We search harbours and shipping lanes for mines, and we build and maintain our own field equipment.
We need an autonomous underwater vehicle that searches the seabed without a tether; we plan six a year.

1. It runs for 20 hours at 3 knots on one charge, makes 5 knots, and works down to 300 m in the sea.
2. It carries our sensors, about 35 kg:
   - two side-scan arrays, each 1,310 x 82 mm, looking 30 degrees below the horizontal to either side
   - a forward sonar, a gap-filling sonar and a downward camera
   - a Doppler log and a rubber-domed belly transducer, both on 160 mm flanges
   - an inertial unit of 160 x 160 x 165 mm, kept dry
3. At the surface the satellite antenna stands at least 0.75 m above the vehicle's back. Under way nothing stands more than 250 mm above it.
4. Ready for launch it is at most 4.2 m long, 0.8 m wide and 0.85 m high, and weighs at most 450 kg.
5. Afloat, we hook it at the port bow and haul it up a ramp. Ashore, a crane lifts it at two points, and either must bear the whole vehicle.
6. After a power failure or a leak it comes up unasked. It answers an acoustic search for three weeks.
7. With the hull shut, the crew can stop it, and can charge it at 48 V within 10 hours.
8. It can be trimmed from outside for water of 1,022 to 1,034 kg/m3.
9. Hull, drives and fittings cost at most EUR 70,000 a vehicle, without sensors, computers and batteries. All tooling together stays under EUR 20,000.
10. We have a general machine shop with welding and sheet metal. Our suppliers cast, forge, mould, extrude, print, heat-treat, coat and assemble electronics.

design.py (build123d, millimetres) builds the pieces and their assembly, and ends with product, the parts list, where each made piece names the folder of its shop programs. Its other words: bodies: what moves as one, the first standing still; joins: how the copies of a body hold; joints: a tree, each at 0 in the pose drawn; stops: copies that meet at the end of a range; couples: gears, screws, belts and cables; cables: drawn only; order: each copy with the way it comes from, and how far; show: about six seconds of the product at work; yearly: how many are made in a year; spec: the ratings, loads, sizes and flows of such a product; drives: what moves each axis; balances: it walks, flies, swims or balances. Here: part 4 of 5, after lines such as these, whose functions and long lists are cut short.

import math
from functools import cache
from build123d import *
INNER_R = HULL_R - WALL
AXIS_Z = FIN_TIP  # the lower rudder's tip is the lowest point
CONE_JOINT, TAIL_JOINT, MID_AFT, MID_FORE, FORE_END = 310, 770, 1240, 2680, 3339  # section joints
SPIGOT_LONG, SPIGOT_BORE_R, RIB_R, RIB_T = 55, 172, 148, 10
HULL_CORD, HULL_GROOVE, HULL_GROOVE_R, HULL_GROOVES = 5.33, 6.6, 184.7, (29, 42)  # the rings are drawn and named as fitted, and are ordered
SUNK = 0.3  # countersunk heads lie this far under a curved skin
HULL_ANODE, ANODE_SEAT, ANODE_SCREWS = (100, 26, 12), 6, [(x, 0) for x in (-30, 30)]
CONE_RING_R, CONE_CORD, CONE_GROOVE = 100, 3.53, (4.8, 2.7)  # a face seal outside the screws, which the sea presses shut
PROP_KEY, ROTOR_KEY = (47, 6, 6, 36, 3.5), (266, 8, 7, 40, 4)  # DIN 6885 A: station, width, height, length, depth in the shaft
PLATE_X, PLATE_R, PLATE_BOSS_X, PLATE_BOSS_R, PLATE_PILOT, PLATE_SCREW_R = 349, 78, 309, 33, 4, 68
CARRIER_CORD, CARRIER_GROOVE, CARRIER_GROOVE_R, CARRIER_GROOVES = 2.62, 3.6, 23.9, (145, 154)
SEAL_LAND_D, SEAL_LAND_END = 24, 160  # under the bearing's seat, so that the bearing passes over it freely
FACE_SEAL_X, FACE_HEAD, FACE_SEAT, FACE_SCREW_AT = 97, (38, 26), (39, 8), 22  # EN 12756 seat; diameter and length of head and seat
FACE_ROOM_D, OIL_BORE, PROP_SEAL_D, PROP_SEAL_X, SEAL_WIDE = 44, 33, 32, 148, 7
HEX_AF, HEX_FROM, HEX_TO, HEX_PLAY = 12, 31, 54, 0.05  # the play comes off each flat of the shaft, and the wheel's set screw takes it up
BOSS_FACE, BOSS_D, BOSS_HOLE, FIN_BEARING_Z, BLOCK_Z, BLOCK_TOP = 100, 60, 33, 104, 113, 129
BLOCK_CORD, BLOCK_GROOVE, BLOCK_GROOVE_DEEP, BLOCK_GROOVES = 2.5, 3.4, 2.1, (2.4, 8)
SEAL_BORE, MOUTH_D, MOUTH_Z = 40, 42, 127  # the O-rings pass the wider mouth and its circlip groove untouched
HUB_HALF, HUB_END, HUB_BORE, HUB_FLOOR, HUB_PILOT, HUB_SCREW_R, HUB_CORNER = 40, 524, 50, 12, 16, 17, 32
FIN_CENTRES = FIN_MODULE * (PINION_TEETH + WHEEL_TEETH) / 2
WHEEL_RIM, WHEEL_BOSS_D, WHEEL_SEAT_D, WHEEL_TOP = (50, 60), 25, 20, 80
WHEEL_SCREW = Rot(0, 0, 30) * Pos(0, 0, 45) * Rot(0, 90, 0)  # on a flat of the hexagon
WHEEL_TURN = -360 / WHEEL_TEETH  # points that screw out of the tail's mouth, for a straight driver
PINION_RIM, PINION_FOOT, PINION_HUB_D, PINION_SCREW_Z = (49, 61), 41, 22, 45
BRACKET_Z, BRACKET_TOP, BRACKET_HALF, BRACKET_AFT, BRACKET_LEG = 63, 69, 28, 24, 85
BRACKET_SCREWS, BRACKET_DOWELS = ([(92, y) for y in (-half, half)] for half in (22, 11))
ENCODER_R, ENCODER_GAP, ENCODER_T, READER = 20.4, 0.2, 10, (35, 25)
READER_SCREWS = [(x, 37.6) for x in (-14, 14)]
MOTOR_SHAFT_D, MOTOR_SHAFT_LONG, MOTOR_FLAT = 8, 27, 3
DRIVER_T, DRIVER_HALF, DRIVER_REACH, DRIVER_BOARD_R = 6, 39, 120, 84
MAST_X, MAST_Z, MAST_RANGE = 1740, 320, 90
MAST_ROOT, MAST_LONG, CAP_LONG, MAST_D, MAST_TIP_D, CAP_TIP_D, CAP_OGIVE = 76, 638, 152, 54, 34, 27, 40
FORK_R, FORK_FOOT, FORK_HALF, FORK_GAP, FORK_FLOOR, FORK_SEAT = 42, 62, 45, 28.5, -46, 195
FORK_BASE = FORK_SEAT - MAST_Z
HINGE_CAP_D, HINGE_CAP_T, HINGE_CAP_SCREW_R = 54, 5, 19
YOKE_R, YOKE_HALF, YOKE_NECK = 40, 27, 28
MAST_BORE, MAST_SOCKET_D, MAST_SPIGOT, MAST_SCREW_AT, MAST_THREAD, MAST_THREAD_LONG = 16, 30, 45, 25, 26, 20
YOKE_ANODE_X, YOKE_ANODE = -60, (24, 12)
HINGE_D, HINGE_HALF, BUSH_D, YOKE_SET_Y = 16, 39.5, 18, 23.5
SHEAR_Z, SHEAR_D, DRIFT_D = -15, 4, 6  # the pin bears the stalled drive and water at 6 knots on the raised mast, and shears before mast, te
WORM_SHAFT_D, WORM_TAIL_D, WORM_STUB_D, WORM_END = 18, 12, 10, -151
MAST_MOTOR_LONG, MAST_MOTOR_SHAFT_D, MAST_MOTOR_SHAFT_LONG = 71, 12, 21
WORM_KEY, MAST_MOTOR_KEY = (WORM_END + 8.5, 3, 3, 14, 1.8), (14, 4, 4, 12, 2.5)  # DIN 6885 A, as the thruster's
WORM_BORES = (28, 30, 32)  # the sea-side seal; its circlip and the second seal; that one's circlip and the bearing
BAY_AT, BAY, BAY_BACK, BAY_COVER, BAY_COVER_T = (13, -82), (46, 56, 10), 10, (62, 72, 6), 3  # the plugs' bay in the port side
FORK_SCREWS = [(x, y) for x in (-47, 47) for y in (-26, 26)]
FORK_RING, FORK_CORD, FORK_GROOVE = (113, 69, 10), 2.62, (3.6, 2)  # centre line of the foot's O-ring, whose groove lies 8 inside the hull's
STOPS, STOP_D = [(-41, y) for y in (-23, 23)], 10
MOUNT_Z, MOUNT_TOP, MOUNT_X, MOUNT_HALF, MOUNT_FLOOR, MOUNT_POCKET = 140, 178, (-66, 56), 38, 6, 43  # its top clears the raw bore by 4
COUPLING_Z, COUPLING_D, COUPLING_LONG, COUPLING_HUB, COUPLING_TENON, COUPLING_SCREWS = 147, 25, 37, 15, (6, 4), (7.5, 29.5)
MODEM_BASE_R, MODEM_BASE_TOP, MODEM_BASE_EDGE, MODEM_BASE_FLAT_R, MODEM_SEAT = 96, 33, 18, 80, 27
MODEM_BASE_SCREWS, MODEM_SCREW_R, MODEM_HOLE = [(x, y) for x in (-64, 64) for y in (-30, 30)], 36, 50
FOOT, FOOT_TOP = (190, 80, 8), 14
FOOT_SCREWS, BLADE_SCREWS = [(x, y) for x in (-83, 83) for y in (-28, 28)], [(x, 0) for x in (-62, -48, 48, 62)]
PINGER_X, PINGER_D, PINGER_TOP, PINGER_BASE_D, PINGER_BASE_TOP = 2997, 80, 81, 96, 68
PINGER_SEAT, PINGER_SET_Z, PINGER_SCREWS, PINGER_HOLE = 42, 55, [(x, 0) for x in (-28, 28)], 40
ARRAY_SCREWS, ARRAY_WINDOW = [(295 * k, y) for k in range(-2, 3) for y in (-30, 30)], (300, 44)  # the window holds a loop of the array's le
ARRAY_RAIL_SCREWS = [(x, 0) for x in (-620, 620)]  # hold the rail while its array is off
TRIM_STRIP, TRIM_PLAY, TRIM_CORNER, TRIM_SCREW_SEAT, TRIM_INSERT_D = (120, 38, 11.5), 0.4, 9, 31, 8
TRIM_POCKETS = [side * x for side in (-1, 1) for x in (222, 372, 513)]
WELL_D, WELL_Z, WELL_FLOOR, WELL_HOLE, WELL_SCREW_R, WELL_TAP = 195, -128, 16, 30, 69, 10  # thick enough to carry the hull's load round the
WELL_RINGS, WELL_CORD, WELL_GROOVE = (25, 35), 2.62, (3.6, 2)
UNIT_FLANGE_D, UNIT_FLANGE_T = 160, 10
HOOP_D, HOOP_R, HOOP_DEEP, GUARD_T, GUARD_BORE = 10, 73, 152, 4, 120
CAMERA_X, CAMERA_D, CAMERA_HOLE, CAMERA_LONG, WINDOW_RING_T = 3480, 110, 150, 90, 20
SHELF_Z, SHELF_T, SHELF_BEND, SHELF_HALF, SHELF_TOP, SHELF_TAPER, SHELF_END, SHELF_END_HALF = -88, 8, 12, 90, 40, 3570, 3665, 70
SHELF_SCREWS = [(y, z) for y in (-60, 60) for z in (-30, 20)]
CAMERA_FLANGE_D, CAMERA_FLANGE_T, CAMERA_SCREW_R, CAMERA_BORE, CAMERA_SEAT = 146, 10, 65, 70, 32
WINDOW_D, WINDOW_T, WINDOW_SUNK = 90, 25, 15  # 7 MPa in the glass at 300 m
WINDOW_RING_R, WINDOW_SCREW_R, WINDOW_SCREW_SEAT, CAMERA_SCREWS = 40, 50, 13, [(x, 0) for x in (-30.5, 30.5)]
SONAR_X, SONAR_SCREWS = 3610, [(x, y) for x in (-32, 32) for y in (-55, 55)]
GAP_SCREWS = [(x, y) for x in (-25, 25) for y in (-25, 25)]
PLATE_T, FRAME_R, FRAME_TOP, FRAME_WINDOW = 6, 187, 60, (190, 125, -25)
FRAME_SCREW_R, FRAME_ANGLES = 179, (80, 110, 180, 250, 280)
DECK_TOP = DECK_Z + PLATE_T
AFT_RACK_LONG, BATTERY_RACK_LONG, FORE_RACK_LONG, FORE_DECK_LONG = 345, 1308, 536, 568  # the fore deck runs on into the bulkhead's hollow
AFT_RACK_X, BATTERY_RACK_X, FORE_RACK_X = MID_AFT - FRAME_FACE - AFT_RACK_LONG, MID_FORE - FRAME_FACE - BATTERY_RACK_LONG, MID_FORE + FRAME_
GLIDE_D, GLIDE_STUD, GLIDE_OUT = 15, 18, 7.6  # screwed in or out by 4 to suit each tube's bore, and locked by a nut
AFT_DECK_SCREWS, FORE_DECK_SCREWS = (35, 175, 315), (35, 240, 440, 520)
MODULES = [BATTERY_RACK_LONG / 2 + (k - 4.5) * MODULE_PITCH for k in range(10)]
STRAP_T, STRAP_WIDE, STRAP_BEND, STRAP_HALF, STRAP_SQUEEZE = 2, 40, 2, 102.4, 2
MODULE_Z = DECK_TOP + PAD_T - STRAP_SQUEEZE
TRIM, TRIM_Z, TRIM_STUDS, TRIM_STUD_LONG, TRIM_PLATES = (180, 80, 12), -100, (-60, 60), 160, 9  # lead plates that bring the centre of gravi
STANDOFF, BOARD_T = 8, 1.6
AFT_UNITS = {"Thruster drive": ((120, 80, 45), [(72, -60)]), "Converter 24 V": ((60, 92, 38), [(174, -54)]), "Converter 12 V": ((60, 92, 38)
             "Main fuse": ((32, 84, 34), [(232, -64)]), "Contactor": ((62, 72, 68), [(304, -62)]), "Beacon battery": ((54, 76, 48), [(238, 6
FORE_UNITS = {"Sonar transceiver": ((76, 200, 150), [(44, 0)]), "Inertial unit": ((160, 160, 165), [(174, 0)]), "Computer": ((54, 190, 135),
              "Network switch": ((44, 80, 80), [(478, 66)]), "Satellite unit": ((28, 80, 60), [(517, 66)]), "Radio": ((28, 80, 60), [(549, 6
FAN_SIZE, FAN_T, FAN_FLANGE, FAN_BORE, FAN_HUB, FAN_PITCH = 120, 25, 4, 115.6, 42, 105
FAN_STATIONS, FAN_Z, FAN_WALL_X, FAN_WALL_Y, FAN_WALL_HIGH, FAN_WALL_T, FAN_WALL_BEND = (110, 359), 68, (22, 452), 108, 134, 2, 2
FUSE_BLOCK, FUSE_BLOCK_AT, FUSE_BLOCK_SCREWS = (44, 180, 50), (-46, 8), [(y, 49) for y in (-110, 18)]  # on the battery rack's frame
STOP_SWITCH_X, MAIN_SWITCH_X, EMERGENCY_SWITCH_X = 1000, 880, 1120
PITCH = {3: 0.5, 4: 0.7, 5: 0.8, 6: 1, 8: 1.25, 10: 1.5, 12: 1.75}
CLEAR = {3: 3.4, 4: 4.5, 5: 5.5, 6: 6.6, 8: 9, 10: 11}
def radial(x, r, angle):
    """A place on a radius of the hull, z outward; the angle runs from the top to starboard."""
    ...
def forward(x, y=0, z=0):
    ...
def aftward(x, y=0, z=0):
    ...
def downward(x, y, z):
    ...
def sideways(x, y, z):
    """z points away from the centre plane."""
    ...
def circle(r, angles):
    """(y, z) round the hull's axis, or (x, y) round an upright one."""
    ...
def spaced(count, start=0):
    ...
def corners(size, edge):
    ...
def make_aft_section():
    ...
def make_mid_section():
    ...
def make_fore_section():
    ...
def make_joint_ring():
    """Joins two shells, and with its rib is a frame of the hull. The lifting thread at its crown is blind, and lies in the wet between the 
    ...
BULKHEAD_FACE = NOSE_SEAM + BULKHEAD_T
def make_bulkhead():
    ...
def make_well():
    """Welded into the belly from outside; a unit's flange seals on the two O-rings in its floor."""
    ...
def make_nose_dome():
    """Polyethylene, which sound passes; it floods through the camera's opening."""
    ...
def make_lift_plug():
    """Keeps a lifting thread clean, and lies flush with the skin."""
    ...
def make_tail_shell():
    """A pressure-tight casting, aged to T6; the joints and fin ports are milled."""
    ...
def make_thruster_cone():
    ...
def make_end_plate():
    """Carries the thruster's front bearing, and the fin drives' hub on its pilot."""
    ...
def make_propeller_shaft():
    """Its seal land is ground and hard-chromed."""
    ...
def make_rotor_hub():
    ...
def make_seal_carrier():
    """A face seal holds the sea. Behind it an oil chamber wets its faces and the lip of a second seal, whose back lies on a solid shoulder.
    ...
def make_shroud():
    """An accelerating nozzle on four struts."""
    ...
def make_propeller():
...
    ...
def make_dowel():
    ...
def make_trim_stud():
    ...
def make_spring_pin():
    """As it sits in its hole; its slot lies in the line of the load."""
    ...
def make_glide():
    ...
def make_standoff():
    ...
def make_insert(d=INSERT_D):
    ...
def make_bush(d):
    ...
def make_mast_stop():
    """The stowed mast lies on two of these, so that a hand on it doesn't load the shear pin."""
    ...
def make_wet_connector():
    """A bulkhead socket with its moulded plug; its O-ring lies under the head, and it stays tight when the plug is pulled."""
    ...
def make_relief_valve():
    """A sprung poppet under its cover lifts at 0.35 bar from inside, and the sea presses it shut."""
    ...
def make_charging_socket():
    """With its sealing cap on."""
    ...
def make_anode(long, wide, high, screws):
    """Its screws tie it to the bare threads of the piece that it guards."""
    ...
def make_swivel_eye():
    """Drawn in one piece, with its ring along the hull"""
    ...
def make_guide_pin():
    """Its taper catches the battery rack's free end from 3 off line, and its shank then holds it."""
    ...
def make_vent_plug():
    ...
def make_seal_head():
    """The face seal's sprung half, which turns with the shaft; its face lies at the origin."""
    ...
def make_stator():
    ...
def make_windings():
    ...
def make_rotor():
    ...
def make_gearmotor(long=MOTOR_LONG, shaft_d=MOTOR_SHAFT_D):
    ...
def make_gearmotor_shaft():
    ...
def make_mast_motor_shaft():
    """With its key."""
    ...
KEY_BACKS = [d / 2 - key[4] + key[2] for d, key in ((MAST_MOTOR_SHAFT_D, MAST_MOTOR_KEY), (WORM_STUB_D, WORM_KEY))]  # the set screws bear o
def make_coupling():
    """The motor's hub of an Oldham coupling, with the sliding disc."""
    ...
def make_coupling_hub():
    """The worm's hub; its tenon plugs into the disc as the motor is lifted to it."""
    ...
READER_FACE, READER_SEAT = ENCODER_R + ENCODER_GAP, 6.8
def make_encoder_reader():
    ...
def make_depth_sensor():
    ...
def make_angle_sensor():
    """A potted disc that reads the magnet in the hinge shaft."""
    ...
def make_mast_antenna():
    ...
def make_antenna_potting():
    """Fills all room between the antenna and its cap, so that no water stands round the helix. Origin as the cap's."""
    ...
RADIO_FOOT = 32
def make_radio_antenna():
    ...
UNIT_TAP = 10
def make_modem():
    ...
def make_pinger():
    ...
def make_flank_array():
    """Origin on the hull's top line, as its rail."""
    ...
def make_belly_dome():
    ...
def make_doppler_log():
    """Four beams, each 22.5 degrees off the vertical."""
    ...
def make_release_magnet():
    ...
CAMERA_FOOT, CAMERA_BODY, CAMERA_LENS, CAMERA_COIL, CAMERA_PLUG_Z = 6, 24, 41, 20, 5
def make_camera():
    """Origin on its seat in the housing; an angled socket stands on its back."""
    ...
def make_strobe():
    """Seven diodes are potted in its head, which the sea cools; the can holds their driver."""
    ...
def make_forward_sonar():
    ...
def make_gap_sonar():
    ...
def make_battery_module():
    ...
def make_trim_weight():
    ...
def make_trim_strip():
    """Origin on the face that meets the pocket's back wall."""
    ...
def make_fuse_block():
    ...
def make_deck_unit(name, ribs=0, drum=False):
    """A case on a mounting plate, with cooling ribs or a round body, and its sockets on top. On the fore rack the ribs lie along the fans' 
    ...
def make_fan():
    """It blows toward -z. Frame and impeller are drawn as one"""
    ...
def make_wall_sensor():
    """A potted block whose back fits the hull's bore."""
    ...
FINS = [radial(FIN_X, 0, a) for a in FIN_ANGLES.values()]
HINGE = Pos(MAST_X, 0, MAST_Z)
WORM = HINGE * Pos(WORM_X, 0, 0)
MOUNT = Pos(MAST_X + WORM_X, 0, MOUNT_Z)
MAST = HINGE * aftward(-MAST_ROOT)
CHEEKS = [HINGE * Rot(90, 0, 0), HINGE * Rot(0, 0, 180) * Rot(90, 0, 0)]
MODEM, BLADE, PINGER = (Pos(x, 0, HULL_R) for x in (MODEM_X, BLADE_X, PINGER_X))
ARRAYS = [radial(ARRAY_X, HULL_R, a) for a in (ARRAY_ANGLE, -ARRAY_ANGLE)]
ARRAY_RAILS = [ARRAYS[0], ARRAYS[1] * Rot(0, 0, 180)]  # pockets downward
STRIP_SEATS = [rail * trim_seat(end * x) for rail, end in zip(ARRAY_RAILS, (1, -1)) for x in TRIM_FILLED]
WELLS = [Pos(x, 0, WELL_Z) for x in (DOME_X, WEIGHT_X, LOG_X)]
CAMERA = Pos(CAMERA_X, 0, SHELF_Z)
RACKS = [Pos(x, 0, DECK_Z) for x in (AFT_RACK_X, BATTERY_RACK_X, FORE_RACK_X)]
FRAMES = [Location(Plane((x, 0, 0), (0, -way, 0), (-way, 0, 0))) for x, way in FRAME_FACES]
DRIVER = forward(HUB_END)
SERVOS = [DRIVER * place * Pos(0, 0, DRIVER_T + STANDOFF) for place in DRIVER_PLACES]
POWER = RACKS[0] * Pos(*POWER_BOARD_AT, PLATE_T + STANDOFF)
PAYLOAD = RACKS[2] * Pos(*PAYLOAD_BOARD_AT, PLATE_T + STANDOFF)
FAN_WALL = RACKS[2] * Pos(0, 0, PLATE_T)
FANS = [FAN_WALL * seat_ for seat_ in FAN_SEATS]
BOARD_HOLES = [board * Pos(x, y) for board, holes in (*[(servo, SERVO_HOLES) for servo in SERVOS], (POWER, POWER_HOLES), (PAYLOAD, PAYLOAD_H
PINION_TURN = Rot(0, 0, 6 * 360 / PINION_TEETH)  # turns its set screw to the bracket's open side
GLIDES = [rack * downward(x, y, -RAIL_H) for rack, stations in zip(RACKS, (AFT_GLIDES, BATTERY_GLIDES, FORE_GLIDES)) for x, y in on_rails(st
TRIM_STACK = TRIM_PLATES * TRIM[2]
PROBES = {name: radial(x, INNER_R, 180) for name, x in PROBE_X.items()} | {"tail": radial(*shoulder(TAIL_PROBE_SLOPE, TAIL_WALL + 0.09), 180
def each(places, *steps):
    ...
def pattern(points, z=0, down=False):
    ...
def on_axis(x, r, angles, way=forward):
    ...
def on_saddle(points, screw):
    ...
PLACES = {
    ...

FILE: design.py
    "Block O-ring": each(FINS, *[Pos(0, 0, BLOCK_Z + z + BLOCK_GROOVE / 2) for z in BLOCK_GROOVES]),
    "Shaft O-ring": each(FINS, *[Pos(0, 0, BLOCK_Z + z + BLOCK_GROOVE / 2) for z in BLOCK_GROOVES]),
    "Fin bearing outer": each(FINS, Pos(0, 0, FIN_BEARING_Z)),
    "Fin bearing inner": each(FINS, Pos(0, 0, FIN_BEARING_Z)),
    "Fin clip": each(FINS, downward(0, 0, FIN_BEARING_Z)),
    "Drive hub": [Pos(PLATE_X, 0, 0)],
    "Hub screw": on_axis(PLATE_X + HUB_FLOOR, HUB_SCREW_R, spaced(4, 45)),
    "Hub bearing outer": each(FINS, Pos(0, 0, WHEEL_FOOT)),
    "Hub bearing inner": each(FINS, Pos(0, 0, WHEEL_FOOT)),
    "Fin wheel": each(FINS, Rot(0, 0, WHEEL_TURN)),
    "Wheel screw": each(FINS, Rot(0, 0, WHEEL_TURN) * WHEEL_SCREW * Pos(0, 0, HEX_AF / 2 - HEX_PLAY + 6)),
    "Encoder ring": each(FINS, Pos(0, 0, BRACKET_TOP)),
    "Encoder reader": each(FINS, Pos(0, 0, BRACKET_TOP)),
    "Reader screw": each(FINS, *pattern(READER_SCREWS, BRACKET_TOP + READER_SEAT)),
    "Motor bracket": FINS,
    "Bracket screw": each(FINS, *pattern(BRACKET_SCREWS, BRACKET_TOP)),
    "Fin motor": each(FINS, downward(FIN_CENTRES, 0, BRACKET_TOP) * Rot(0, 0, -90)),
    "Fin motor shaft": each(FINS, Pos(FIN_CENTRES, 0, BRACKET_TOP) * PINION_TURN * Rot(180, 0, 0)),
    "Fin motor screw": each(each(FINS, Pos(FIN_CENTRES, 0, 0)), *pattern(MOTOR_SCREWS, BRACKET_Z, True)),
    "Fin pinion": each(FINS, Pos(FIN_CENTRES, 0, 0) * PINION_TURN),
    "Set screw": each(FINS, Pos(FIN_CENTRES, 0, 0) * PINION_TURN * forward(MOTOR_FLAT + 8, 0, PINION_SCREW_Z)),
    "Coupling screw": [MOUNT * aftward(-back - 6, 0, COUPLING_Z - MOUNT_Z + z) for back, z in zip(KEY_BACKS, COUPLING_SCREWS)],
    "Driver plate": [DRIVER],
    "Driver plate screw": each([DRIVER], *pattern(corners((2 * HUB_CORNER,) * 2, 0), DRIVER_T)),
    "Servo board": SERVOS,
    "Power board": [POWER],
    "Payload board": [PAYLOAD],
    "Standoff": each(BOARD_HOLES, Pos(0, 0, -STANDOFF)),
    "Board screw": each(BOARD_HOLES, Pos(0, 0, BOARD_T)),
    # mast
    "Mast bracket": [HINGE],
    "Bracket O-ring": [HINGE * downward(0, 0, FORK_BASE + FORK_GROOVE[1] / 2)],
    "Mast bolt": each([Pos(MAST_X, 0, 0)], *pattern(FORK_SCREWS, MOUNT_Z, True)),
    "Motor mount": [Pos(MAST_X, 0, MOUNT_Z)],
    "Mast motor": [MOUNT * Rot(0, 0, 180)],
    "Mast motor shaft": [MOUNT * Rot(0, 0, 180)],
    "Mast motor screw": each([MOUNT], *pattern(MOTOR_SCREWS, MOUNT_FLOOR)),
    "Coupling": [MOUNT * Pos(0, 0, COUPLING_Z - MOUNT_Z)],
    "Coupling hub": [MOUNT * Pos(0, 0, COUPLING_Z - MOUNT_Z)],
    "Worm shaft": [WORM],
    "Worm bush": [WORM * Pos(0, 0, FORK_FLOOR)],
    "Worm seal": [WORM * Pos(0, 0, WORM_SEALS[0])],
    "Lower worm seal": [WORM * Pos(0, 0, WORM_SEALS[1])],
    "Seal spacer": [WORM * Pos(0, 0, WORM_SEALS[0])],
    "Lower seal spacer": [WORM * Pos(0, 0, WORM_SEALS[1])],
    "Worm clip": [WORM * downward(0, 0, WORM_CLIPS[0])],
    "Lower worm clip": [WORM * downward(0, 0, WORM_CLIPS[1])],
    "Worm key": [WORM * WORM_KEY_SEAT],
    "Lower worm bearing outer": [WORM * downward(0, 0, LOWER_BEARING_TOP)],
    "Lower worm bearing inner": [WORM * downward(0, 0, LOWER_BEARING_TOP)],
    "Worm nut": [WORM * downward(0, 0, FORK_BASE)],
    "Worm wheel": [HINGE * Rot(-90, 0, 0)],
    "Shear pin": [HINGE * sideways(0, -25, SHEAR_Z) * Rot(180, 0, 0)],
    "Mast yoke": [HINGE],
    "Yoke screw": [HINGE * forward(HINGE_FLAT + 12, YOKE_SET_Y, 0)],
    "Hinge shaft": [HINGE * Rot(-90, 0, 0)],
    "Hinge magnet": [HINGE * sideways(0, HINGE_HALF - MAGNET[1], 0)],
    "Hinge bush": each(CHEEKS, downward(0, 0, FORK_GAP)),
    "Hinge cap": [CHEEKS[0] * Pos(0, 0, CAP_SEAT)],
    "Angle sensor": [CHEEKS[1] * Pos(0, 0, CAP_SEAT)],
    "Hinge cap screw": each(CHEEKS, *pattern(circle(HINGE_CAP_SCREW_R, HINGE_CAP_ANGLES), FORK_HALF)),
    "Mast stop": each([HINGE], *pattern(STOPS, FORK_FLOOR)),
    "Bay cover": [HINGE * BAY_FACE],
    "Bay screw": each([HINGE * BAY_FACE], *pattern(BAY_SCREWS, BAY_COVER_T)),
    "Yoke anode": [HINGE * sideways(YOKE_ANODE_X, YOKE_HALF, 0)],
    "Yoke anode screw": [HINGE * sideways(YOKE_ANODE_X, YOKE_HALF + ANODE_SEAT, 0)],
    "Mast": [MAST],
    "Mast screw": [HINGE * radial(-MAST_ROOT - MAST_SCREW_AT, MAST_SCREW_R - 2 * SUNK, a) for a in (0, 180)],
    "Mast antenna": [MAST * Pos(0, 0, MAST_LONG + MAST_THREAD_LONG)],
    "Antenna cap": [MAST * Pos(0, 0, MAST_LONG)],
    "Antenna potting": [MAST * Pos(0, 0, MAST_LONG)],
    # back and flanks
    "Modem base": [MODEM],
    "Modem": [MODEM * Pos(0, 0, MODEM_SEAT)],
    "Modem screw": each([MODEM], *pattern(MODEM_SCREWS, MODEM_SCREW_SEAT, True)),
    "Modem base screw": each([MODEM], *on_saddle(MODEM_BASE_SCREWS, 20)),
    "Blade foot": [BLADE],
    "Blade": [BLADE * Pos(0, 0, FOOT_TOP)],
    "Radio antenna": [BLADE * Pos(0, 0, FOOT_TOP + RADIO_FOOT)],
    "Blade insert": each([BLADE], *pattern(BLADE_SCREWS, FOOT_TOP, True)),
    "Blade screw": each([BLADE], *pattern(BLADE_SCREWS, SCREW_RECESS, True), *on_saddle(FOOT_SCREWS, 16)),
    "Pinger base": [PINGER],
    "Pinger": [PINGER * Pos(0, 0, PINGER_SEAT)],
    "Pinger base screw": each([PINGER], *on_saddle(PINGER_SCREWS, 30)),
    "Pinger screw": [PINGER * sideways(0, PINGER_BASE_D / 2, PINGER_SET_Z)],
    "Array rail": ARRAY_RAILS,
    "Array rail screw": each(ARRAY_RAILS, *on_saddle(ARRAY_RAIL_SCREWS, 12)),
    "Trim insert": each(ARRAY_RAILS, *[trim_seat(x) for x in TRIM_POCKETS]),
    "Trim strip": STRIP_SEATS,
    "Trim screw": each(STRIP_SEATS, Pos(0, 0, TRIM_SCREW_SEAT)),
    "Flank array": ARRAYS,
    "Array screw": each(ARRAYS, *on_saddle(ARRAY_SCREWS, 30)),
    # belly
    "Well": WELLS,
    "Inner well O-ring": each(WELLS, downward(0, 0, WELL_GROOVE[1] / 2)),
    "Outer well O-ring": each(WELLS, downward(0, 0, WELL_GROOVE[1] / 2)),
    "Belly dome": WELLS[:1],
    "Release magnet": WELLS[1:2],
    "Drop weight": WELLS[1:2],
    "Doppler log": WELLS[2:],
    "Well screw": each(WELLS[1:], *pattern(circle(WELL_SCREW_R, spaced(4)), -UNIT_FLANGE_T, True)),
    "Guard ring": [WELLS[0] * Pos(0, 0, -UNIT_FLANGE_T - GUARD_T)],
    "Outer hoop": [WELLS[0] * Pos(0, 0, -UNIT_FLANGE_T - 1) * Rot(0, 0, 45)],
    "Inner hoop": [WELLS[0] * Pos(0, 0, -UNIT_FLANGE_T - 1) * Rot(0, 0, -45)],
    "Guard screw": each(WELLS[:1], *pattern(circle(WELL_SCREW_R, spaced(4)), -UNIT_FLANGE_T - GUARD_T, True)),
    # nose
    "Nose shelf": [Pos(BULKHEAD_FACE, 0, SHELF_Z)],
    "Shelf screw": [forward(BULKHEAD_FACE + SHELF_T, y, z) for y, z in SHELF_SCREWS],
    "Forward sonar": [Pos(SONAR_X, 0, SHELF_Z + SHELF_T)],
    "Sonar screw": each([Pos(SONAR_X, 0, 0)], *pattern(SONAR_SCREWS, SHELF_Z, True)),
    "Gap sonar": [Pos(SONAR_X, 0, SHELF_Z)],
    "Gap sonar screw": each([Pos(SONAR_X, 0, 0)], *pattern(GAP_SCREWS, SHELF_Z + SHELF_T)),
    "Camera housing": [CAMERA],
    "Camera": [CAMERA * Pos(0, 0, -CAMERA_SEAT)],
    "Camera screw": each([CAMERA], *pattern(CAMERA_SCREWS, -CAMERA_SEAT - CAMERA_FOOT, True)),
    "Window O-ring": [CAMERA * downward(0, 0, WINDOW_SEAT + WELL_GROOVE[1] / 2)],
    "Window": [CAMERA * downward(0, 0, WINDOW_SEAT)],
    "Window ring": [CAMERA * downward(0, 0, -CAMERA_LONG)],
    "Window screw": each([CAMERA], *pattern(WINDOW_SCREWS, -CAMERA_LONG - WINDOW_SCREW_SEAT, True)),
    "Housing screw": each([CAMERA], *pattern(CAMERA_FLANGE_SCREWS, -CAMERA_FLANGE_T, True)),
    # racks
    "Rack frame": FRAMES,
    "Frame screw": each(FRAMES, *pattern(circle(FRAME_SCREW_R, FRAME_ANGLES), 0, True)),
    "Guide pin": each(FRAMES[1:2], *pattern(GUIDES, 0, True)),
    "Rail screw": each([FRAMES[k] for k in (0, 2, 3)], *pattern(RAIL_ENDS, PLATE_T)) + each(FRAMES[1:2], *pattern(GUIDES, PLATE_T)),
    "Fuse block": [Pos(MID_FORE - SPIGOT_LONG + FUSE_BLOCK[0] / 2, *FUSE_BLOCK_AT)],
    "Fuse block screw": each(FRAMES[2:3], *pattern(FUSE_BLOCK_SCREWS, 0, True)),
    "Aft rail": each(RACKS[:1], *pattern(on_rails([0]))),
    "Battery rail": each(RACKS[1:2], *pattern(on_rails([0]))),
    "Fore rail": each(RACKS[2:], *pattern(on_rails([0]))),
    "Glide": each(GLIDES, Pos(0, 0, GLIDE_OUT)),
    "Glide nut": GLIDES,
    "Aft deck": RACKS[:1],
    "Battery deck": RACKS[1:2],
    "Fore deck": RACKS[2:],
    "Deck screw": each(RACKS[:1], *pattern(on_rails(AFT_DECK_SCREWS), PLATE_T)) + each(RACKS[2:], *pattern([p for p in on_rails(FORE_DECK_SCREWS) if p not in FAN_WALL_SCREWS], PLATE_T)),
    "Fan wall": [FAN_WALL],
    "Fan wall screw": each([FAN_WALL], *pattern(FAN_WALL_SCREWS, FAN_WALL_T)),
    "Fan": FANS,
    "Fan screw": each(FANS, *pattern(FAN_SCREWS, -FAN_WALL_T, True)),
    "Fan nut": each(FANS, *pattern(FAN_SCREWS, FAN_FLANGE)),
    "Battery pad": [RACKS[1] * Pos(BATTERY_RACK_LONG / 2, 0, PLATE_T)],
    "Battery module": [Pos(BATTERY_RACK_X + x, 0, MODULE_Z) for x in MODULES],
    "Battery strap": [Pos(BATTERY_RACK_X + x, 0, DECK_TOP) for x in MODULES],
    "Strap screw": each(RACKS[1:2], *pattern(on_rails(MODULES), PLATE_T + STRAP_T)),
    "Trim weight": each(FRAMES[4:], *[downward(0, TRIM_Z, -k * TRIM[2]) for k in range(TRIM_PLATES)]),
    "Trim stud": each(FRAMES[4:], *pattern(TRIM_HOLES, PLATE_T + 14)),
    "Trim washer": each(FRAMES[4:], *pattern(TRIM_HOLES, -TRIM_STACK, True)),
    "Trim nut": each(FRAMES[4:], *pattern(TRIM_HOLES, PLATE_T), *pattern(TRIM_HOLES, -TRIM_STACK - 2, True)),
    **{name: each([rack], *pattern(places, PLATE_T)) for rack, units in ((RACKS[0], AFT_UNITS), (RACKS[2], FORE_UNITS)) for name, (_, places) in units.items()},
    "Unit screw": each(RACKS[:1], *pattern(deck_screws(AFT_UNITS), 0, True)) + each(RACKS[2:], *pattern(deck_screws(FORE_UNITS), 0, True)),
    "Leak probe": list(PROBES.values()),
    "Stop switch": [radial(STOP_SWITCH_X, INNER_R, 0)],
    "Main switch": [radial(MAIN_SWITCH_X, INNER_R, 0)],
    "Emergency battery switch": [radial(EMERGENCY_SWITCH_X, INNER_R, 0)],
}
AFLOAT = Pos(0, 0, AXIS_Z)


def placed(name, piece):
    return [AFLOAT * place * piece for place in PLACES[name]]


if __name__ == "__main__":
    assembly = Compound(children=[
        *placed("Tail shell", make_tail_shell()),  # Tail shell
        *placed("Aft section", make_aft_section()),  # Aft section
        *placed("Mid section", make_mid_section()),  # Mid section
        *placed("Fore section", make_fore_section()),  # Fore section
        *placed("Joint ring", make_joint_ring()),  # Joint ring
        *placed("Bulkhead", make_bulkhead()),  # Bulkhead
        *placed("Nose dome", make_nose_dome()),  # Nose dome
        *placed("Hull O-ring", make_o_ring(370, HULL_CORD)),  # Hull O-ring
        *placed("Joint screw", make_sunk_screw(6, 20)),  # Joint screw
        *placed("Nose screw", make_sunk_screw(6, 20)),  # Nose screw
        *placed("Wet connector", make_wet_connector()),  # Wet connector
        *placed("Coaxial connector", make_wet_connector()),  # Coaxial connector
        *placed("Vent plug", make_vent_plug()),  # Vent plug
        *placed("Relief valve", make_relief_valve()),  # Relief valve
        *placed("Charging socket", make_charging_socket()),  # Charging socket
        *placed("Recovery eye", make_swivel_eye()),  # Recovery eye
        *placed("Lift plug", make_lift_plug()),  # Lift plug
        *placed("Strobe", make_strobe()),  # Strobe
        *placed("Hull anode", make_anode(*HULL_ANODE, ANODE_SCREWS)),  # Hull anode
        *placed("Hull anode screw", make_cap_screw(5, 12)),  # Hull anode screw
        *placed("Anode", make_sleeve(50, CLEAR[8], 18)),  # Anode
        *placed("Anode screw", make_cap_screw(8, 30)),  # Anode screw
        *placed("Thruster cone", make_thruster_cone()),  # Thruster cone
        *placed("Cone O-ring", make_o_ring(196.4, CONE_CORD)),  # Cone O-ring
        *placed("Cone screw", make_cap_screw(6, 35)),  # Cone screw
        *placed("Stator", make_stator()),  # Stator
        *placed("Windings", make_windings()),  # Windings
        *placed("Rotor", make_rotor()),  # Rotor
        *placed("Rotor hub", make_rotor_hub()),  # Rotor hub
        *placed("Rotor key", make_key(ROTOR_KEY)),  # Rotor key
        *placed("Propeller shaft", make_propeller_shaft()),  # Propeller shaft
        *placed("Thruster bearing outer", make_outer_ring("6205")),  # Thruster bearing outer
        *placed("Thruster bearing inner", make_inner_ring("6205")),  # Thruster bearing inner
        *placed("Thruster clip", make_shaft_clip(25)),  # Thruster clip
        *placed("End plate", make_end_plate()),  # End plate
        *placed("End plate screw", make_cap_screw(5, 25)),  # End plate screw
        *placed("Depth sensor", make_depth_sensor()),  # Depth sensor
        *placed("Seal carrier", make_seal_carrier()),  # Seal carrier
        *placed("Carrier O-ring", make_o_ring(47.3, CARRIER_CORD)),  # Carrier O-ring
        *placed("Carrier screw", make_cap_screw(5, 16)),  # Carrier screw
        *placed("Propeller seal", make_lip_seal(SEAL_LAND_D, PROP_SEAL_D)),  # Propeller seal
        *placed("Face seal seat", make_sleeve(FACE_SEAT[0], SEAL_LAND_D + 1, FACE_SEAT[1])),  # Face seal seat
        *placed("Face seal head", make_seal_head()),  # Face seal head
        *placed("Face seal screw", make_set_screw(4, 6)),  # Face seal screw
        *placed("Oil plug", make_cap_screw(4, 8)),  # Oil plug
        *placed("Dowel", make_dowel()),  # Dowel
        *placed("Bore clip", make_bore_clip(MOUTH_D)),  # Bore clip
        *placed("Shroud", make_shroud()),  # Shroud
        *placed("Shroud screw", make_cap_screw(5, 25)),  # Shroud screw
        *placed("Propeller key", make_key(PROP_KEY)),  # Propeller key
        *placed("Propeller", make_propeller()),  # Propeller
        *placed("Propeller washer", make_sleeve(30, 17, 3)),  # Propeller washer
        *placed("Propeller nut", make_propeller_nut()),  # Propeller nut
        *placed("Fin", make_fin()),  # Fin
        *placed("Fin shaft", make_fin_shaft()),  # Fin shaft
        *placed("Fin pin", make_spring_pin()),  # Fin pin
        *placed("Seal block", make_seal_block()),  # Seal block
        *placed("Block O-ring", make_o_ring(35.5, BLOCK_CORD)),  # Block O-ring
        *placed("Shaft O-ring", make_o_ring(21.5, BLOCK_CORD)),  # Shaft O-ring
        *placed("Fin bearing outer", make_outer_ring("6904")),  # Fin bearing outer
        *placed("Fin bearing inner", make_inner_ring("6904")),  # Fin bearing inner
        *placed("Fin clip", make_shaft_clip(20)),  # Fin clip
        *placed("Drive hub", make_drive_hub()),  # Drive hub
        *placed("Hub screw", make_cap_screw(5, 20)),  # Hub screw
        *placed("Hub bearing outer", make_outer_ring("6004")),  # Hub bearing outer
        *placed("Hub bearing inner", make_inner_ring("6004")),  # Hub bearing inner
        *placed("Fin wheel", make_fin_wheel()),  # Fin wheel
        *placed("Wheel screw", make_set_screw(4, 6)),  # Wheel screw
        *placed("Encoder ring", make_sleeve(2 * ENCODER_R, WHEEL_SEAT_D, ENCODER_T)),  # Encoder ring
        *placed("Encoder reader", make_encoder_reader()),  # Encoder reader
        *placed("Reader screw", make_cap_screw(3, 12)),  # Reader screw
        *placed("Motor bracket", make_motor_bracket()),  # Motor bracket
        *placed("Bracket screw", make_cap_screw(5, 40)),  # Bracket screw
        *placed("Fin motor", make_gearmotor()),  # Fin motor
        *placed("Fin motor shaft", make_gearmotor_shaft()),  # Fin motor shaft
        *placed("Fin motor screw", make_sunk_screw(4, 12)),  # Fin motor screw
        *placed("Fin pinion", make_fin_pinion()),  # Fin pinion
        *placed("Set screw", make_set_screw(4, 8)),  # Set screw
        *placed("Driver plate", make_driver_plate()),  # Driver plate
        *placed("Driver plate screw", make_cap_screw(5, 14)),  # Driver plate screw
        *placed("Servo board", make_servo_board()),  # Servo board
        *placed("Power board", make_power_board()),  # Power board
        *placed("Payload board", make_payload_board()),  # Payload board
        *placed("Standoff", make_standoff()),  # Standoff
        *placed("Board screw", make_cap_screw(3, 6)),  # Board screw
        *placed("Mast bracket", make_mast_bracket()),  # Mast bracket
        *placed("Bracket O-ring", make_bracket_ring()),  # Bracket O-ring
        *placed("Mast bolt", make_cap_screw(6, 65)),  # Mast bolt
        *placed("Motor mount", make_motor_mount()),  # Motor mount
        *placed("Mast motor", make_gearmotor(MAST_MOTOR_LONG, MAST_MOTOR_SHAFT_D)),  # Mast motor
        *placed("Mast motor shaft", make_mast_motor_shaft()),  # Mast motor shaft
        *placed("Mast motor screw", make_cap_screw(4, 12)),  # Mast motor screw
        *placed("Coupling", make_coupling()),  # Coupling
        *placed("Coupling hub", make_coupling_hub()),  # Coupling hub
        *placed("Coupling screw", make_set_screw(4, 6)),  # Coupling screw
        *placed("Worm shaft", make_worm_shaft()),  # Worm shaft
        *placed("Worm bush", make_bush(WORM_SHAFT_D)),  # Worm bush
        *placed("Worm seal", make_lip_seal(WORM_SHAFT_D, WORM_BORES[0])),  # Worm seal
        *placed("Lower worm seal", make_lip_seal(WORM_SHAFT_D, WORM_BORES[1])),  # Lower worm seal
        *placed("Seal spacer", make_seal_spacer()),  # Seal spacer
        *placed("Lower seal spacer", make_lower_seal_spacer()),  # Lower seal spacer
        *placed("Worm clip", make_bore_clip(WORM_BORES[1])),  # Worm clip
        *placed("Lower worm clip", make_bore_clip(WORM_BORES[2])),  # Lower worm clip
        *placed("Worm key", make_key(WORM_KEY)),  # Worm key
        *placed("Lower worm bearing outer", make_outer_ring("3201")),  # Lower worm bearing outer

        *placed("Lower worm bearing inner", make_inner_ring("3201")),  # Lower worm bearing inner
        *placed("Worm nut", make_nut(WORM_TAIL_D, 18, 6)),  # Worm nut
        *placed("Worm wheel", make_worm_wheel()),  # Worm wheel
        *placed("Shear pin", make_sleeve(SHEAR_D + 0.08, 0, 50)),  # Shear pin
        *placed("Mast yoke", make_mast_yoke()),  # Mast yoke
        *placed("Yoke screw", make_set_screw(4, 12)),  # Yoke screw
        *placed("Hinge shaft", make_hinge_shaft()),  # Hinge shaft
        *placed("Hinge magnet", make_sleeve(MAGNET[0], 0, MAGNET[1])),  # Hinge magnet
        *placed("Hinge bush", make_bush(HINGE_D)),  # Hinge bush
        *placed("Hinge cap", make_hinge_cap()),  # Hinge cap
        *placed("Angle sensor", make_angle_sensor()),  # Angle sensor
        *placed("Hinge cap screw", make_sunk_screw(4, 12)),  # Hinge cap screw
        *placed("Mast stop", make_mast_stop()),  # Mast stop
        *placed("Bay cover", make_bay_cover()),  # Bay cover
        *placed("Bay screw", make_sunk_screw(4, 10)),  # Bay screw
        *placed("Yoke anode", make_anode(YOKE_ANODE[0], *YOKE_ANODE, [(0, 0)])),  # Yoke anode
        *placed("Yoke anode screw", make_cap_screw(5, 12)),  # Yoke anode screw
        *placed("Mast", make_mast()),  # Mast
        *placed("Mast screw", make_sunk_screw(5, 16)),  # Mast screw
        *placed("Mast antenna", make_mast_antenna()),  # Mast antenna
        *placed("Antenna cap", make_antenna_cap()),  # Antenna cap
        *placed("Antenna potting", make_antenna_potting()),  # Antenna potting
        *placed("Modem base", make_modem_base()),  # Modem base
        *placed("Modem", make_modem()),  # Modem
        *placed("Modem screw", make_cap_screw(5, 25)),  # Modem screw
        *placed("Modem base screw", make_cap_screw(5, 20)),  # Modem base screw
        *placed("Blade foot", make_blade_foot()),  # Blade foot
        *placed("Blade", make_blade()),  # Blade
        *placed("Radio antenna", make_radio_antenna()),  # Radio antenna
        *placed("Blade insert", make_insert()),  # Blade insert
        *placed("Blade screw", make_cap_screw(5, 16)),  # Blade screw
        *placed("Pinger base", make_pinger_base()),  # Pinger base
        *placed("Pinger", make_pinger()),  # Pinger
        *placed("Pinger base screw", make_cap_screw(5, 30)),  # Pinger base screw
        *placed("Pinger screw", make_set_screw(5, 10)),  # Pinger screw
        *placed("Array rail", make_array_rail()),  # Array rail
        *placed("Array rail screw", make_cap_screw(5, 12)),  # Array rail screw
        *placed("Trim insert", make_insert(TRIM_INSERT_D)),  # Trim insert
        *placed("Trim strip", make_trim_strip()),  # Trim strip
        *placed("Trim screw", make_cap_screw(5, 40)),  # Trim screw
        *placed("Flank array", make_flank_array()),  # Flank array
        *placed("Array screw", make_cap_screw(5, 30)),  # Array screw
        *placed("Well", make_well()),  # Well
        *placed("Inner well O-ring", make_o_ring(47.3, WELL_CORD)),  # Inner well O-ring
        *placed("Outer well O-ring", make_o_ring(67.5, WELL_CORD)),  # Outer well O-ring
        *placed("Belly dome", make_belly_dome()),  # Belly dome
        *placed("Release magnet", make_release_magnet()),  # Release magnet
        *placed("Drop weight", make_drop_weight()),  # Drop weight
        *placed("Doppler log", make_doppler_log()),  # Doppler log
        *placed("Well screw", make_cap_screw(5, 18)),  # Well screw
        *placed("Guard ring", make_guard_ring()),  # Guard ring
        *placed("Outer hoop", make_outer_hoop()),  # Outer hoop
        *placed("Inner hoop", make_inner_hoop()),  # Inner hoop
        *placed("Guard screw", make_cap_screw(5, 22)),  # Guard screw
        *placed("Nose shelf", make_nose_shelf()),  # Nose shelf
        *placed("Shelf screw", make_cap_screw(8, 20)),  # Shelf screw
        *placed("Forward sonar", make_forward_sonar()),  # Forward sonar
        *placed("Sonar screw", make_cap_screw(5, 16)),  # Sonar screw
        *placed("Gap sonar", make_gap_sonar()),  # Gap sonar
        *placed("Gap sonar screw", make_sunk_screw(5, 16)),  # Gap sonar screw
        *placed("Camera housing", make_camera_housing()),  # Camera housing
        *placed("Camera", make_camera()),  # Camera
        *placed("Camera screw", make_cap_screw(3, 12)),  # Camera screw
        *placed("Window O-ring", make_o_ring(77.5, WELL_CORD)),  # Window O-ring
        *placed("Window", make_sleeve(WINDOW_D, 0, WINDOW_T)),  # Window
        *placed("Window ring", make_window_ring()),  # Window ring
        *placed("Window screw", make_cap_screw(4, 20)),  # Window screw
        *placed("Housing screw", make_cap_screw(5, 18)),  # Housing screw
        *placed("Rack frame", make_rack_frame()),  # Rack frame
        *placed("Frame screw", make_cap_screw(5, 14)),  # Frame screw
        *placed("Guide pin", make_guide_pin()),  # Guide pin
        *placed("Rail screw", make_sunk_screw(6, 20)),  # Rail screw
        *placed("Fuse block", make_fuse_block()),  # Fuse block
        *placed("Fuse block screw", make_cap_screw(5, 14)),  # Fuse block screw
        *placed("Aft rail", make_aft_rail()),  # Aft rail
        *placed("Battery rail", make_battery_rail()),  # Battery rail
        *placed("Fore rail", make_fore_rail()),  # Fore rail
        *placed("Glide", make_glide()),  # Glide
        *placed("Glide nut", make_nut(6, 10, 3)),  # Glide nut
        *placed("Aft deck", make_aft_deck()),  # Aft deck
        *placed("Battery deck", make_battery_deck()),  # Battery deck
        *placed("Fore deck", make_fore_deck()),  # Fore deck
        *placed("Deck screw", make_cap_screw(6, 16)),  # Deck screw
        *placed("Fan wall", make_fan_wall()),  # Fan wall
        *placed("Fan wall screw", make_cap_screw(6, 20)),  # Fan wall screw
        *placed("Fan", make_fan()),  # Fan
        *placed("Fan screw", make_cap_screw(4, 12)),  # Fan screw
        *placed("Fan nut", make_nut(4, 7, 3.2, 1.8)),  # Fan nut
        *placed("Battery pad", make_battery_pad()),  # Battery pad
        *placed("Battery module", make_battery_module()),  # Battery module
        *placed("Battery strap", make_battery_strap()),  # Battery strap
        *placed("Strap screw", make_cap_screw(6, 20)),  # Strap screw
        *placed("Trim weight", make_trim_weight()),  # Trim weight
        *placed("Trim stud", make_trim_stud()),  # Trim stud
        *placed("Trim washer", make_sleeve(20, 10.5, 2)),  # Trim washer
        *placed("Trim nut", make_nut(10, 16, 8.4, 3)),  # Trim nut
        *placed("Thruster drive", make_deck_unit("Thruster drive", ribs=6)),  # Thruster drive
        *placed("Mast drive", make_deck_unit("Mast drive", ribs=6)),  # Mast drive
        *placed("Converter 24 V", make_deck_unit("Converter 24 V", ribs=7)),  # Converter 24 V
        *placed("Converter 12 V", make_deck_unit("Converter 12 V", ribs=7)),  # Converter 12 V
        *placed("Main fuse", make_deck_unit("Main fuse")),  # Main fuse
        *placed("Contactor", make_deck_unit("Contactor", drum=True)),  # Contactor
        *placed("Beacon battery", make_deck_unit("Beacon battery")),  # Beacon battery
        *placed("Sonar transceiver", make_deck_unit("Sonar transceiver", ribs=12)),  # Sonar transceiver
        *placed("Inertial unit", make_deck_unit("Inertial unit", drum=True)),  # Inertial unit
        *placed("Computer", make_deck_unit("Computer", ribs=12)),  # Computer
        *placed("Network switch", make_deck_unit("Network switch")),  # Network switch
        *placed("Satellite unit", make_deck_unit("Satellite unit")),  # Satellite unit
        *placed("Radio", make_deck_unit("Radio")),  # Radio
        *placed("Unit screw", make_cap_screw(5, 14)),  # Unit screw
        *placed("Leak probe", make_wall_sensor()),  # Leak probe
        *placed("Stop switch", make_wall_sensor()),  # Stop switch
        *placed("Main switch", make_wall_sensor()),  # Main switch
        *placed("Emergency battery switch", make_wall_sensor()),  # Emergency battery switch
    ])

# ---------------------------------------------------------------- the product's tables
YELLOW, RED, BLACK = "#e8dc14 paint", "#c8381e paint", "#101216 paint"
THRUSTER = "frameless torque motor 115 x 50, bore 72, 8.2 N m, wound for 0.3 N m/A and 1400 rpm at 48 V, Hall sensors"
FIN_MOTOR = "flat brushless planetary gear motor 45 mm, 24 V, 156:1, 25 rpm, 5 N m, Hall sensors"
MAST_MOTOR = "flat brushless planetary gear motor 45 mm, 24 V 80 W, 4 A, 60:1, 75 rpm, 7.5 N m, keyed shaft 12, Hall sensors"
FIN_BEARING = "deep-groove ball bearing 6904 2RS, 20 x 37 x 9"
WORM_BEARING = "double-row angular-contact ball bearing 3201 2RS, 12 x 32 x 15.9"
FACE_SEAL = "balanced mechanical face seal for a shaft of 24, silicon carbide faces, seat in a rubber cup, either way of turning, 40 bar"
ENCODER = "magnetic encoder ring and reader 41, bore 20, absolute 18 bit"


def made(folder, material, finish, threads=None):
    return {"folder": folder, "material": material, "finish": finish, **({"threads": threads} if threads else {})}


def bought(name, material, finish, grams, threads=None):
    return {"bought": name, "material": material, "finish": finish, "grams": grams, **({"threads": threads} if threads else {})}


def standard(name, finish="stainless steel"):
    return {"bought": name, "material": "stainless steel 316", "finish": finish}


def sprung(name, material, grams):
    return bought(name, material, material, grams) | {"flexible": True}


def thread(male, d, start, end, pitch=None):
    return {"male": male, "d": d, "pitch": pitch or PITCH[d], "from": list(start), "to": list(end)}


def tapped_under(points):
    return [thread(False, 5, (x, y, 0), (x, y, UNIT_TAP)) for x, y in points]


def coupling_thread(z, hole):
    return [thread(False, 4, (-COUPLING_D / 2, 0, z), (-hole / 2, 0, z))]


MOTOR_THREADS = [thread(False, 4, (x, y, 0), (x, y, -8)) for x, y in MOTOR_SCREWS]


def copies(name, first=1, count=None):
    return [f"{name}-{k}" for k in range(first, first + count if count else len(PLACES[name]) + 1)]


def point(place, *local):
    return [round(v, 3) for v in (AFLOAT * place * Pos(*local or (0, 0, 0))).position]


def way(place, length=1):
    return [round(v * length, 4) for v in Plane(place).z_dir]


def place_of(copy):
    name, _, number = copy.rpartition("-")
    return PLACES[name][int(number) - 1]


FORE, AFT, PORT, ABOVE, BELOW = [1, 0, 0], [-1, 0, 0], [0, 1, 0], [0, 0, 1], [0, 0, -1]


def put(what, side=None, travel=60, path=None):
    step = {"put": [what] if isinstance(what, str) else what}
    return [step | ({"path": path} if path else {"from": side, "travel": travel} if side else {})]


def fit(name, first=1, count=None, travel=50):
    """Puts each copy in along its own axis; those that come the same way share a step."""
    sides = {}
    for copy in copies(name, first, count):
        sides.setdefault(tuple(way(place_of(copy))), []).append(copy)
    return [{"put": names, "from": list(side), "travel": travel} for side, names in sides.items()]


def bearing(name, k, side, travel):
    return put([f"{name} outer-{k}", f"{name} inner-{k}"], side, travel)


def group(name, *steps):
    return [{"group": name, "steps": sum(steps, [])}]


def fin_drive(k):
    out, inward = way(FINS[k - 1]), way(FINS[k - 1], -1)
    return (group(f"motor block {k}", put(f"Motor bracket-{k}"), put([f"Fin motor-{k}", f"Fin motor shaft-{k}"], out), fit("Fin motor screw", 4 * k - 3, 4), put(f"Fin pinion-{k}", inward), fit("Set screw", k, 1))
            + group(f"seal block {k}", put(f"Seal block-{k}"), fit("Shaft O-ring", 2 * k - 1, 2), fit("Block O-ring", 2 * k - 1, 2))
            + group(f"fin shaft {k}", put(f"Fin shaft-{k}"), bearing("Fin bearing", k, inward, 100), fit("Fin clip", k, 1, 100), put(f"@seal block {k}", out, 160)))


def on_hub(k):
    out = way(FINS[k - 1])
    return (bearing("Hub bearing", k, out, 80) + put(f"Fin wheel-{k}", out, 100) + fit("Dowel", 2 * k + 2, 2) + put(f"@motor block {k}", out, 100) + fit("Bracket screw", 2 * k - 1, 2, 110)
            + put([f"Encoder ring-{k}", f"Encoder reader-{k}"], out, 80) + fit("Reader screw", 2 * k - 1, 2, 80))


def in_tail(k):
    out = way(FINS[k - 1])
    return put(f"@fin shaft {k}", out, 200) + fit("Wheel screw", k, 1, 400) + fit("Bore clip", k, 1, 140) + put(f"Fin-{k}", out, 170) + fit("Fin pin", 2 * k - 1, 2)


def in_well(k, unit):
    return fit("Inner well O-ring", k, 1, 100) + fit("Outer well O-ring", k, 1, 100) + put(unit, BELOW, 120)


def glides(first, count):
    return sum([put(f"@glide {k}", BELOW) for k in range(first, first + count)], [])


AFT_UNIT_SCREWS = len(deck_screws(AFT_UNITS))
FOUR = (1, 2, 3, 4)
# Set screws, the worm's nut and all screws of the drives get thread-locker. Screws in the wet get zinc paste, which conducts: through their bare threads the anodes guard every piece.
# The thruster comes off aft once its cone's and the hub's screws are out; the hub then hangs on the four fin shafts, whose seals stay shut.
ORDER = sum([
    # Welding comes first; each shell gets its units, probes and leads while both its ends are open
    group("guard", put("Guard ring-1"), put("Inner hoop-1", BELOW), put("Outer hoop-1", BELOW, 160)),
    group("aft shell", put("Aft section-1"), put("Well-1", BELOW, 100), in_well(1, "Belly dome-1"), put("@guard", BELOW, 120), fit("Guard screw", travel=160), put("Leak probe-1", path=[[0, 0, 10], [-200, 0, 0]]),
          put("Stop switch-1", path=[[0, 0, -10], [-300, 0, 0]]), put("Main switch-1", path=[[0, 0, -10], [-200, 0, 0]]), put("Emergency battery switch-1", path=[[0, 0, -10], [200, 0, 0]])),
    group("fore shell", put("Fore section-1"), put(["Well-2", "Well-3"], BELOW, 100), in_well(2, "Release magnet-1"), in_well(3, "Doppler log-1"), fit("Well screw", travel=110),
          put("Leak probe-2", path=[[0, 0, 100], [400, 0, 0]]), fit("Wet connector", 4, 1), fit("Pinger base"), fit("Pinger base screw", travel=100), fit("Pinger"), fit("Pinger screw"), fit("Vent plug")),
    # Thruster; the oil chamber is filled to four fifths
    group("seal carrier", put("Seal carrier-1"), put("Propeller seal-1", AFT, 100), put(copies("Carrier O-ring"), FORE)),
    group("shaft", put("Propeller shaft-1"), fit("Rotor key"), put("Rotor hub-1", FORE, 110), put("Rotor-1", FORE, 110), bearing("Thruster bearing", 2, FORE, 40), fit("Thruster clip", 2)),
    group("thruster", put("Thruster cone-1"), fit("Dowel", 1, 2), put(["Stator-1", "Windings-1"], FORE, 120), put("@shaft", FORE, 350), bearing("Thruster bearing", 1, AFT, 200), fit("Thruster clip", 1, 1, 180),
          put("End plate-1", FORE), fit("End plate screw"), fit("Dowel", 3, 1), fit("Depth sensor"), put("@seal carrier", AFT, 180), fit("Carrier screw", travel=150),
          put(["Face seal seat-1", "Face seal head-1"], AFT, 120), fit("Face seal screw"), fit("Oil plug")),
    # Tail
    *[fin_drive(k) for k in FOUR],
    group("fin drives", put("Drive hub-1"), *[on_hub(k) for k in FOUR]),
    group("drivers", put("Driver plate-1"), fit("Standoff", 1, 16), put(copies("Servo board", 1, 4), FORE), fit("Board screw", 1, 16)),
    group("tail", put("Tail shell-1"), fit("Cone O-ring"), put("@thruster", AFT, 100), fit("Cone screw", travel=480), put("@fin drives", FORE, 450), fit("Hub screw", travel=440), *[in_tail(k) for k in FOUR],
          put("@drivers", FORE, 280), fit("Driver plate screw", travel=280), put("Leak probe-5", path=[[0, 0, 10], [120, 0, 0]]), put("Shroud-1", AFT, 150), fit("Shroud screw", travel=160), fit("Propeller key", travel=20),
          put("Propeller-1", AFT, 90), fit("Propeller washer"), fit("Propeller nut")),
    # Mast. The antenna's plug is fed through mast and yoke before the wheel goes in, and through the fork's floor into the bay; the seals go onto the worm shaft from below.
    # The resin is poured into the cap, mouth up, and the mast is screwed down into it until the rest wells out of the thread
    group("yoke", put("Mast-1"), fit("Mast antenna"), [{"put": ["Antenna potting-1"], "in_place": "poured"}], fit("Antenna cap", travel=110),
          put("Mast yoke-1", FORE), fit("Mast screw"), put("Worm wheel-1", BELOW, 80), put("Shear pin-1", PORT)),
    group("hinge shaft", put("Hinge shaft-1"), fit("Hinge magnet")),
    group("mast", put("Mast bracket-1"), fit("Worm bush", travel=110), fit("Worm shaft", travel=210),
          *[put(f"{name}-1", BELOW, 90) for name in ("Worm seal", "Seal spacer", "Worm clip", "Lower worm seal", "Lower seal spacer", "Lower worm clip")],
          bearing("Lower worm bearing", 1, BELOW, 50), fit("Worm nut"), fit("Worm key"), put("Coupling hub-1", BELOW), fit("Coupling screw", 2, 1), fit("Wet connector", 8, 1), fit("Coaxial connector", 2),
          fit("Mast stop", travel=110), put("Hinge bush-1", path=[[0, 14, 0], [0, 0, 70]]), put("Hinge bush-2", path=[[0, -14, 0], [0, 0, 70]]),
          put("@yoke", path=[[7, 0, 0], [0, 0, 100]]), put("@hinge shaft", PORT, 100), fit("Yoke screw"), fit("Hinge cap"), fit("Angle sensor"), fit("Hinge cap screw"), fit("Bay cover"), fit("Bay screw"),
          fit("Yoke anode"), fit("Yoke anode screw"), fit("Bracket O-ring")),
    group("mast motor", put("Motor mount-1"), put(["Mast motor-1", "Mast motor shaft-1"], BELOW), fit("Mast motor screw", travel=70), fit("Coupling"), fit("Coupling screw", 1, 1)),
    # Fittings
    group("modem", put("Modem base-1"), fit("Modem"), fit("Modem screw")),
    group("blade", put("Blade-1"), put("Radio antenna-1", BELOW, 200), fit("Blade insert"), put("Blade foot-1", BELOW), fit("Blade screw", 1, 4)),
    group("camera", put("Camera housing-1"), fit("Wet connector", 9), put("Camera-1", BELOW, 100), fit("Camera screw", travel=110), fit("Window O-ring"), fit("Window"), fit("Window ring"), fit("Window screw")),
    *[group(f"array rail {k + 1}", put(f"Array rail-{k + 1}"), fit("Trim insert", 1 + k * len(TRIM_POCKETS), len(TRIM_POCKETS))) for k in range(2)],
    group("nose sonars", put("Nose shelf-1"), put("Gap sonar-1", BELOW), fit("Gap sonar screw")),
    # Racks; their glides are set to the bore of the shell that they will lie in
    *[group(f"ring {k}", put(f"Joint ring-{k}"), put(copies("Hull O-ring", 4 * k - 3, 2), AFT), put(copies("Hull O-ring", 4 * k - 1, 2), FORE)) for k in (1, 2, 3)],
    *[group(f"glide {k}", put(f"Glide-{k}"), put(f"Glide nut-{k}", ABOVE)) for k in range(1, len(GLIDES) + 1)],
    group("trim frame", put("Rack frame-5"), fit("Trim stud", travel=170), fit("Trim nut", 1, 2), put("@ring 1", FORE), fit("Frame screw", 21)),
    group("guide frame", put("Rack frame-2"), fit("Guide pin"), fit("Rail screw", 13), put("@ring 2", AFT), fit("Frame screw", 6, 5)),
    group("aft rack", put("Aft deck-1"), *[fit(name) for name in AFT_UNITS], fit("Unit screw", 1, AFT_UNIT_SCREWS), fit("Standoff", 17, 4), put("Power board-1", ABOVE), fit("Board screw", 17, 4),
          put(copies("Aft rail"), BELOW), fit("Deck screw", 1, 6), glides(1, 2), put("Rack frame-1", FORE), fit("Rail screw", 1, 4)),
    group("battery frame", put("Rack frame-3"), put("Fuse block-1", FORE), fit("Fuse block screw")),
    group("battery rack", put("Battery deck-1"), put(copies("Battery rail"), BELOW), glides(3, 6), put("@battery frame", FORE), fit("Rail screw", 5, 4),
          put("@ring 3", FORE), fit("Frame screw", 11, 5), fit("Battery pad", travel=200), fit("Battery module", travel=200), fit("Battery strap", travel=200), fit("Strap screw", travel=200)),
    group("fans", put("Fan wall-1"), fit("Fan"), *[put(nut, FORE if x > 0 else AFT, 30) for nut, (x, _) in zip(copies("Fan nut"), FAN_SCREWS * len(FANS))], fit("Fan screw")),
    group("fore rack", put("Fore deck-1"), *[fit(name, travel=200) for name in FORE_UNITS], fit("Unit screw", AFT_UNIT_SCREWS + 1), fit("Standoff", 21), put("Payload board-1", ABOVE, 200), fit("Board screw", 21, travel=200),
          put(copies("Fore rail"), BELOW), fit("Deck screw", 7), put("@fans", ABOVE, 200), fit("Fan wall screw", travel=200), glides(9, 2), put("Rack frame-4", AFT), fit("Rail screw", 9, 4)),
    group("bulkhead", put("Bulkhead-1"), fit("Wet connector", 5, 3), fit("Anode"), fit("Anode screw"), put(copies("Hull O-ring", 13), AFT)),
    # The hull, from the middle outward
    put("Mid section-1"), fit("Wet connector", 1, 3), fit("Coaxial connector", 1, 1), fit("Relief valve"), fit("Charging socket"),
    put("Leak probe-3", path=[[0, 0, 10], [-150, 0, 0]]), put("Leak probe-4", path=[[0, 0, 10], [200, 0, 0]]), fit("Strobe", travel=70),
    # The coupling's tenon and slot are both set athwartships on the bench
    put("@mast", ABOVE), put("@mast motor", path=[[0, 0, -80], [-600, 0, 0]]), fit("Mast bolt", travel=80),
    put("@modem", ABOVE), fit("Modem base screw"), put("@blade", ABOVE), fit("Blade screw", 5),
    *[put(f"@array rail {k}", way(ARRAYS[k - 1])) for k in (1, 2)], fit("Array rail screw"), fit("Flank array"), fit("Array screw"),
    put("@battery rack", FORE, 1450), fit("Joint screw", 33, 8), put("@guide frame", AFT, 120), fit("Joint screw", 25, 8),
    # Both end racks now stand in the open, and all leads from the mid section are plugged
    put("@aft rack", AFT), fit("Frame screw", 1, 5), put("@fore rack", FORE), fit("Frame screw", 16, 5),
    # A shell's own leads hang out of its far end as it slides over the rack, and are plugged into the board that lies just inside that end
    put("@aft shell", AFT, 440), fit("Joint screw", 17, 8), put("@trim frame", AFT, 80), fit("Joint screw", 9, 8),
    *[put(weight, AFT, 160) for weight in copies("Trim weight")], fit("Trim washer", travel=70), fit("Trim nut", 3, travel=70), put("@tail", AFT, 230), fit("Joint screw", 1, 8),
    put("@fore shell", FORE, 640), fit("Joint screw", 41, 8), put("@bulkhead", FORE, 80), fit("Joint screw", 49, 8), put("Drop weight-1", BELOW, 80), fit("Hull anode"), fit("Hull anode screw"), fit("Lift plug"), fit("Recovery eye"),
    # The camera's lead hangs out through the shelf and the dome's opening, and is plugged there
    put("@nose sonars", FORE), fit("Shelf screw"), fit("Forward sonar", travel=140), fit("Sonar screw"), put("Nose dome-1", FORE, 400), fit("Nose screw"), put("@camera", BELOW, 140), fit("Housing screw", travel=130),
    # It is trimmed afloat
    fit("Trim strip"), fit("Trim screw"),
], [])

JOINS = [
    # TIG welds. The wells get a root run from inside and their bevels are filled with 4643 wire; the shells are then treated back to T6, and all seal faces are cut last
    ["Well-1", "Aft section-1", "weld"], ["Well-2", "Fore section-1", "weld"], ["Well-3", "Fore section-1", "weld"], ["Outer hoop-1", "Guard ring-1", "weld"], ["Inner hoop-1", "Guard ring-1", "weld"], ["Outer hoop-1", "Inner hoop-1", "weld"],
    # Retaining compound
    ["Stator-1", "Thruster cone-1", "glue"], ["Rotor-1", "Rotor hub-1", "glue"], *[[f"Fin pinion-{k}", f"Fin motor shaft-{k}", "glue"] for k in FOUR],
    # Bearings, seals and pins; lip seals, the rubber cup of the face seal's seat and spring pins are drawn as fitted, without their oversize
    ["Thruster bearing outer-1", "Thruster cone-1", "press"], ["Thruster bearing outer-2", "End plate-1", "press"], *[[ring, "Propeller shaft-1", "press"] for ring in copies("Thruster bearing inner")],
    ["Propeller seal-1", "Seal carrier-1", "press"], ["Face seal seat-1", "Seal carrier-1", "press"],
    *[[dowel, f"{piece}-1", "press"] for dowel, piece in zip(copies("Dowel"), ["Thruster cone"] * 2 + ["End plate"] + ["Drive hub"] * 8)],
    *[[f"{a}-{k}", f"{b}-{k}" if b.startswith("Fin") else f"{b}-1", kind] for k in FOUR for a, b, kind in (
        ("Fin bearing outer", "Tail shell", "press"), ("Fin bearing inner", "Fin shaft", "press"), ("Hub bearing outer", "Drive hub", "press"), ("Hub bearing inner", "Fin wheel", "press"), ("Encoder ring", "Fin wheel", "glue"))],
    *[[pin, f"{piece}-{k}", "press"] for k in FOUR for pin in copies("Fin pin", 2 * k - 1, 2) for piece in ("Fin shaft", "Fin")],
    ["Lower worm bearing outer-1", "Mast bracket-1", "press"], ["Lower worm bearing inner-1", "Worm shaft-1", "press"],
    *[[copy, "Mast bracket-1", "press"] for copy in ("Worm bush-1", "Worm seal-1", "Lower worm seal-1", *copies("Hinge bush"))],
    ["Shear pin-1", "Mast yoke-1", "press"], ["Shear pin-1", "Worm wheel-1", "press"],
    *[[insert, "Blade-1", "press"] for insert in copies("Blade insert")],  # knurled, and melted in with a hot tip
    ["Drop weight-1", "Release magnet-1", "magnet"],
    # Potting and adhesive
    ["Radio antenna-1", "Blade-1", "glue"], ["Antenna potting-1", "Mast antenna-1", "glue"], ["Hinge magnet-1", "Hinge shaft-1", "glue"], ["Battery pad-1", "Battery deck-1", "glue"],
    *[[probe, f"{shell}-1", "glue"] for probe, shell in zip(copies("Leak probe"), ("Aft section", "Fore section", "Mid section", "Mid section", "Tail shell"))],
    *[[f"{name} switch-1", "Aft section-1", "glue"] for name in ("Stop", "Main", "Emergency battery")],
]

POWER_LEAD, SIGNAL_LEAD, WET_LEAD = "orange rubber", "grey plastic", "black rubber"
CABLE_BEND, SOCKET_HIGH = 3.3, 7  # bend radius in diameters; where a plug's wires leave above its board
# Heights of the cable ways; all but the first pass over the frames and inside the joint rings' ribs
UNDER_DECK, OVER_FRAME, MODULE_WAY, FEED_WAY, TRUNK_WAY, CROWN_WAY = -108, 72, 98, 112, 124, 138


def at(place, *local):
    return (place * Pos(*local)).position
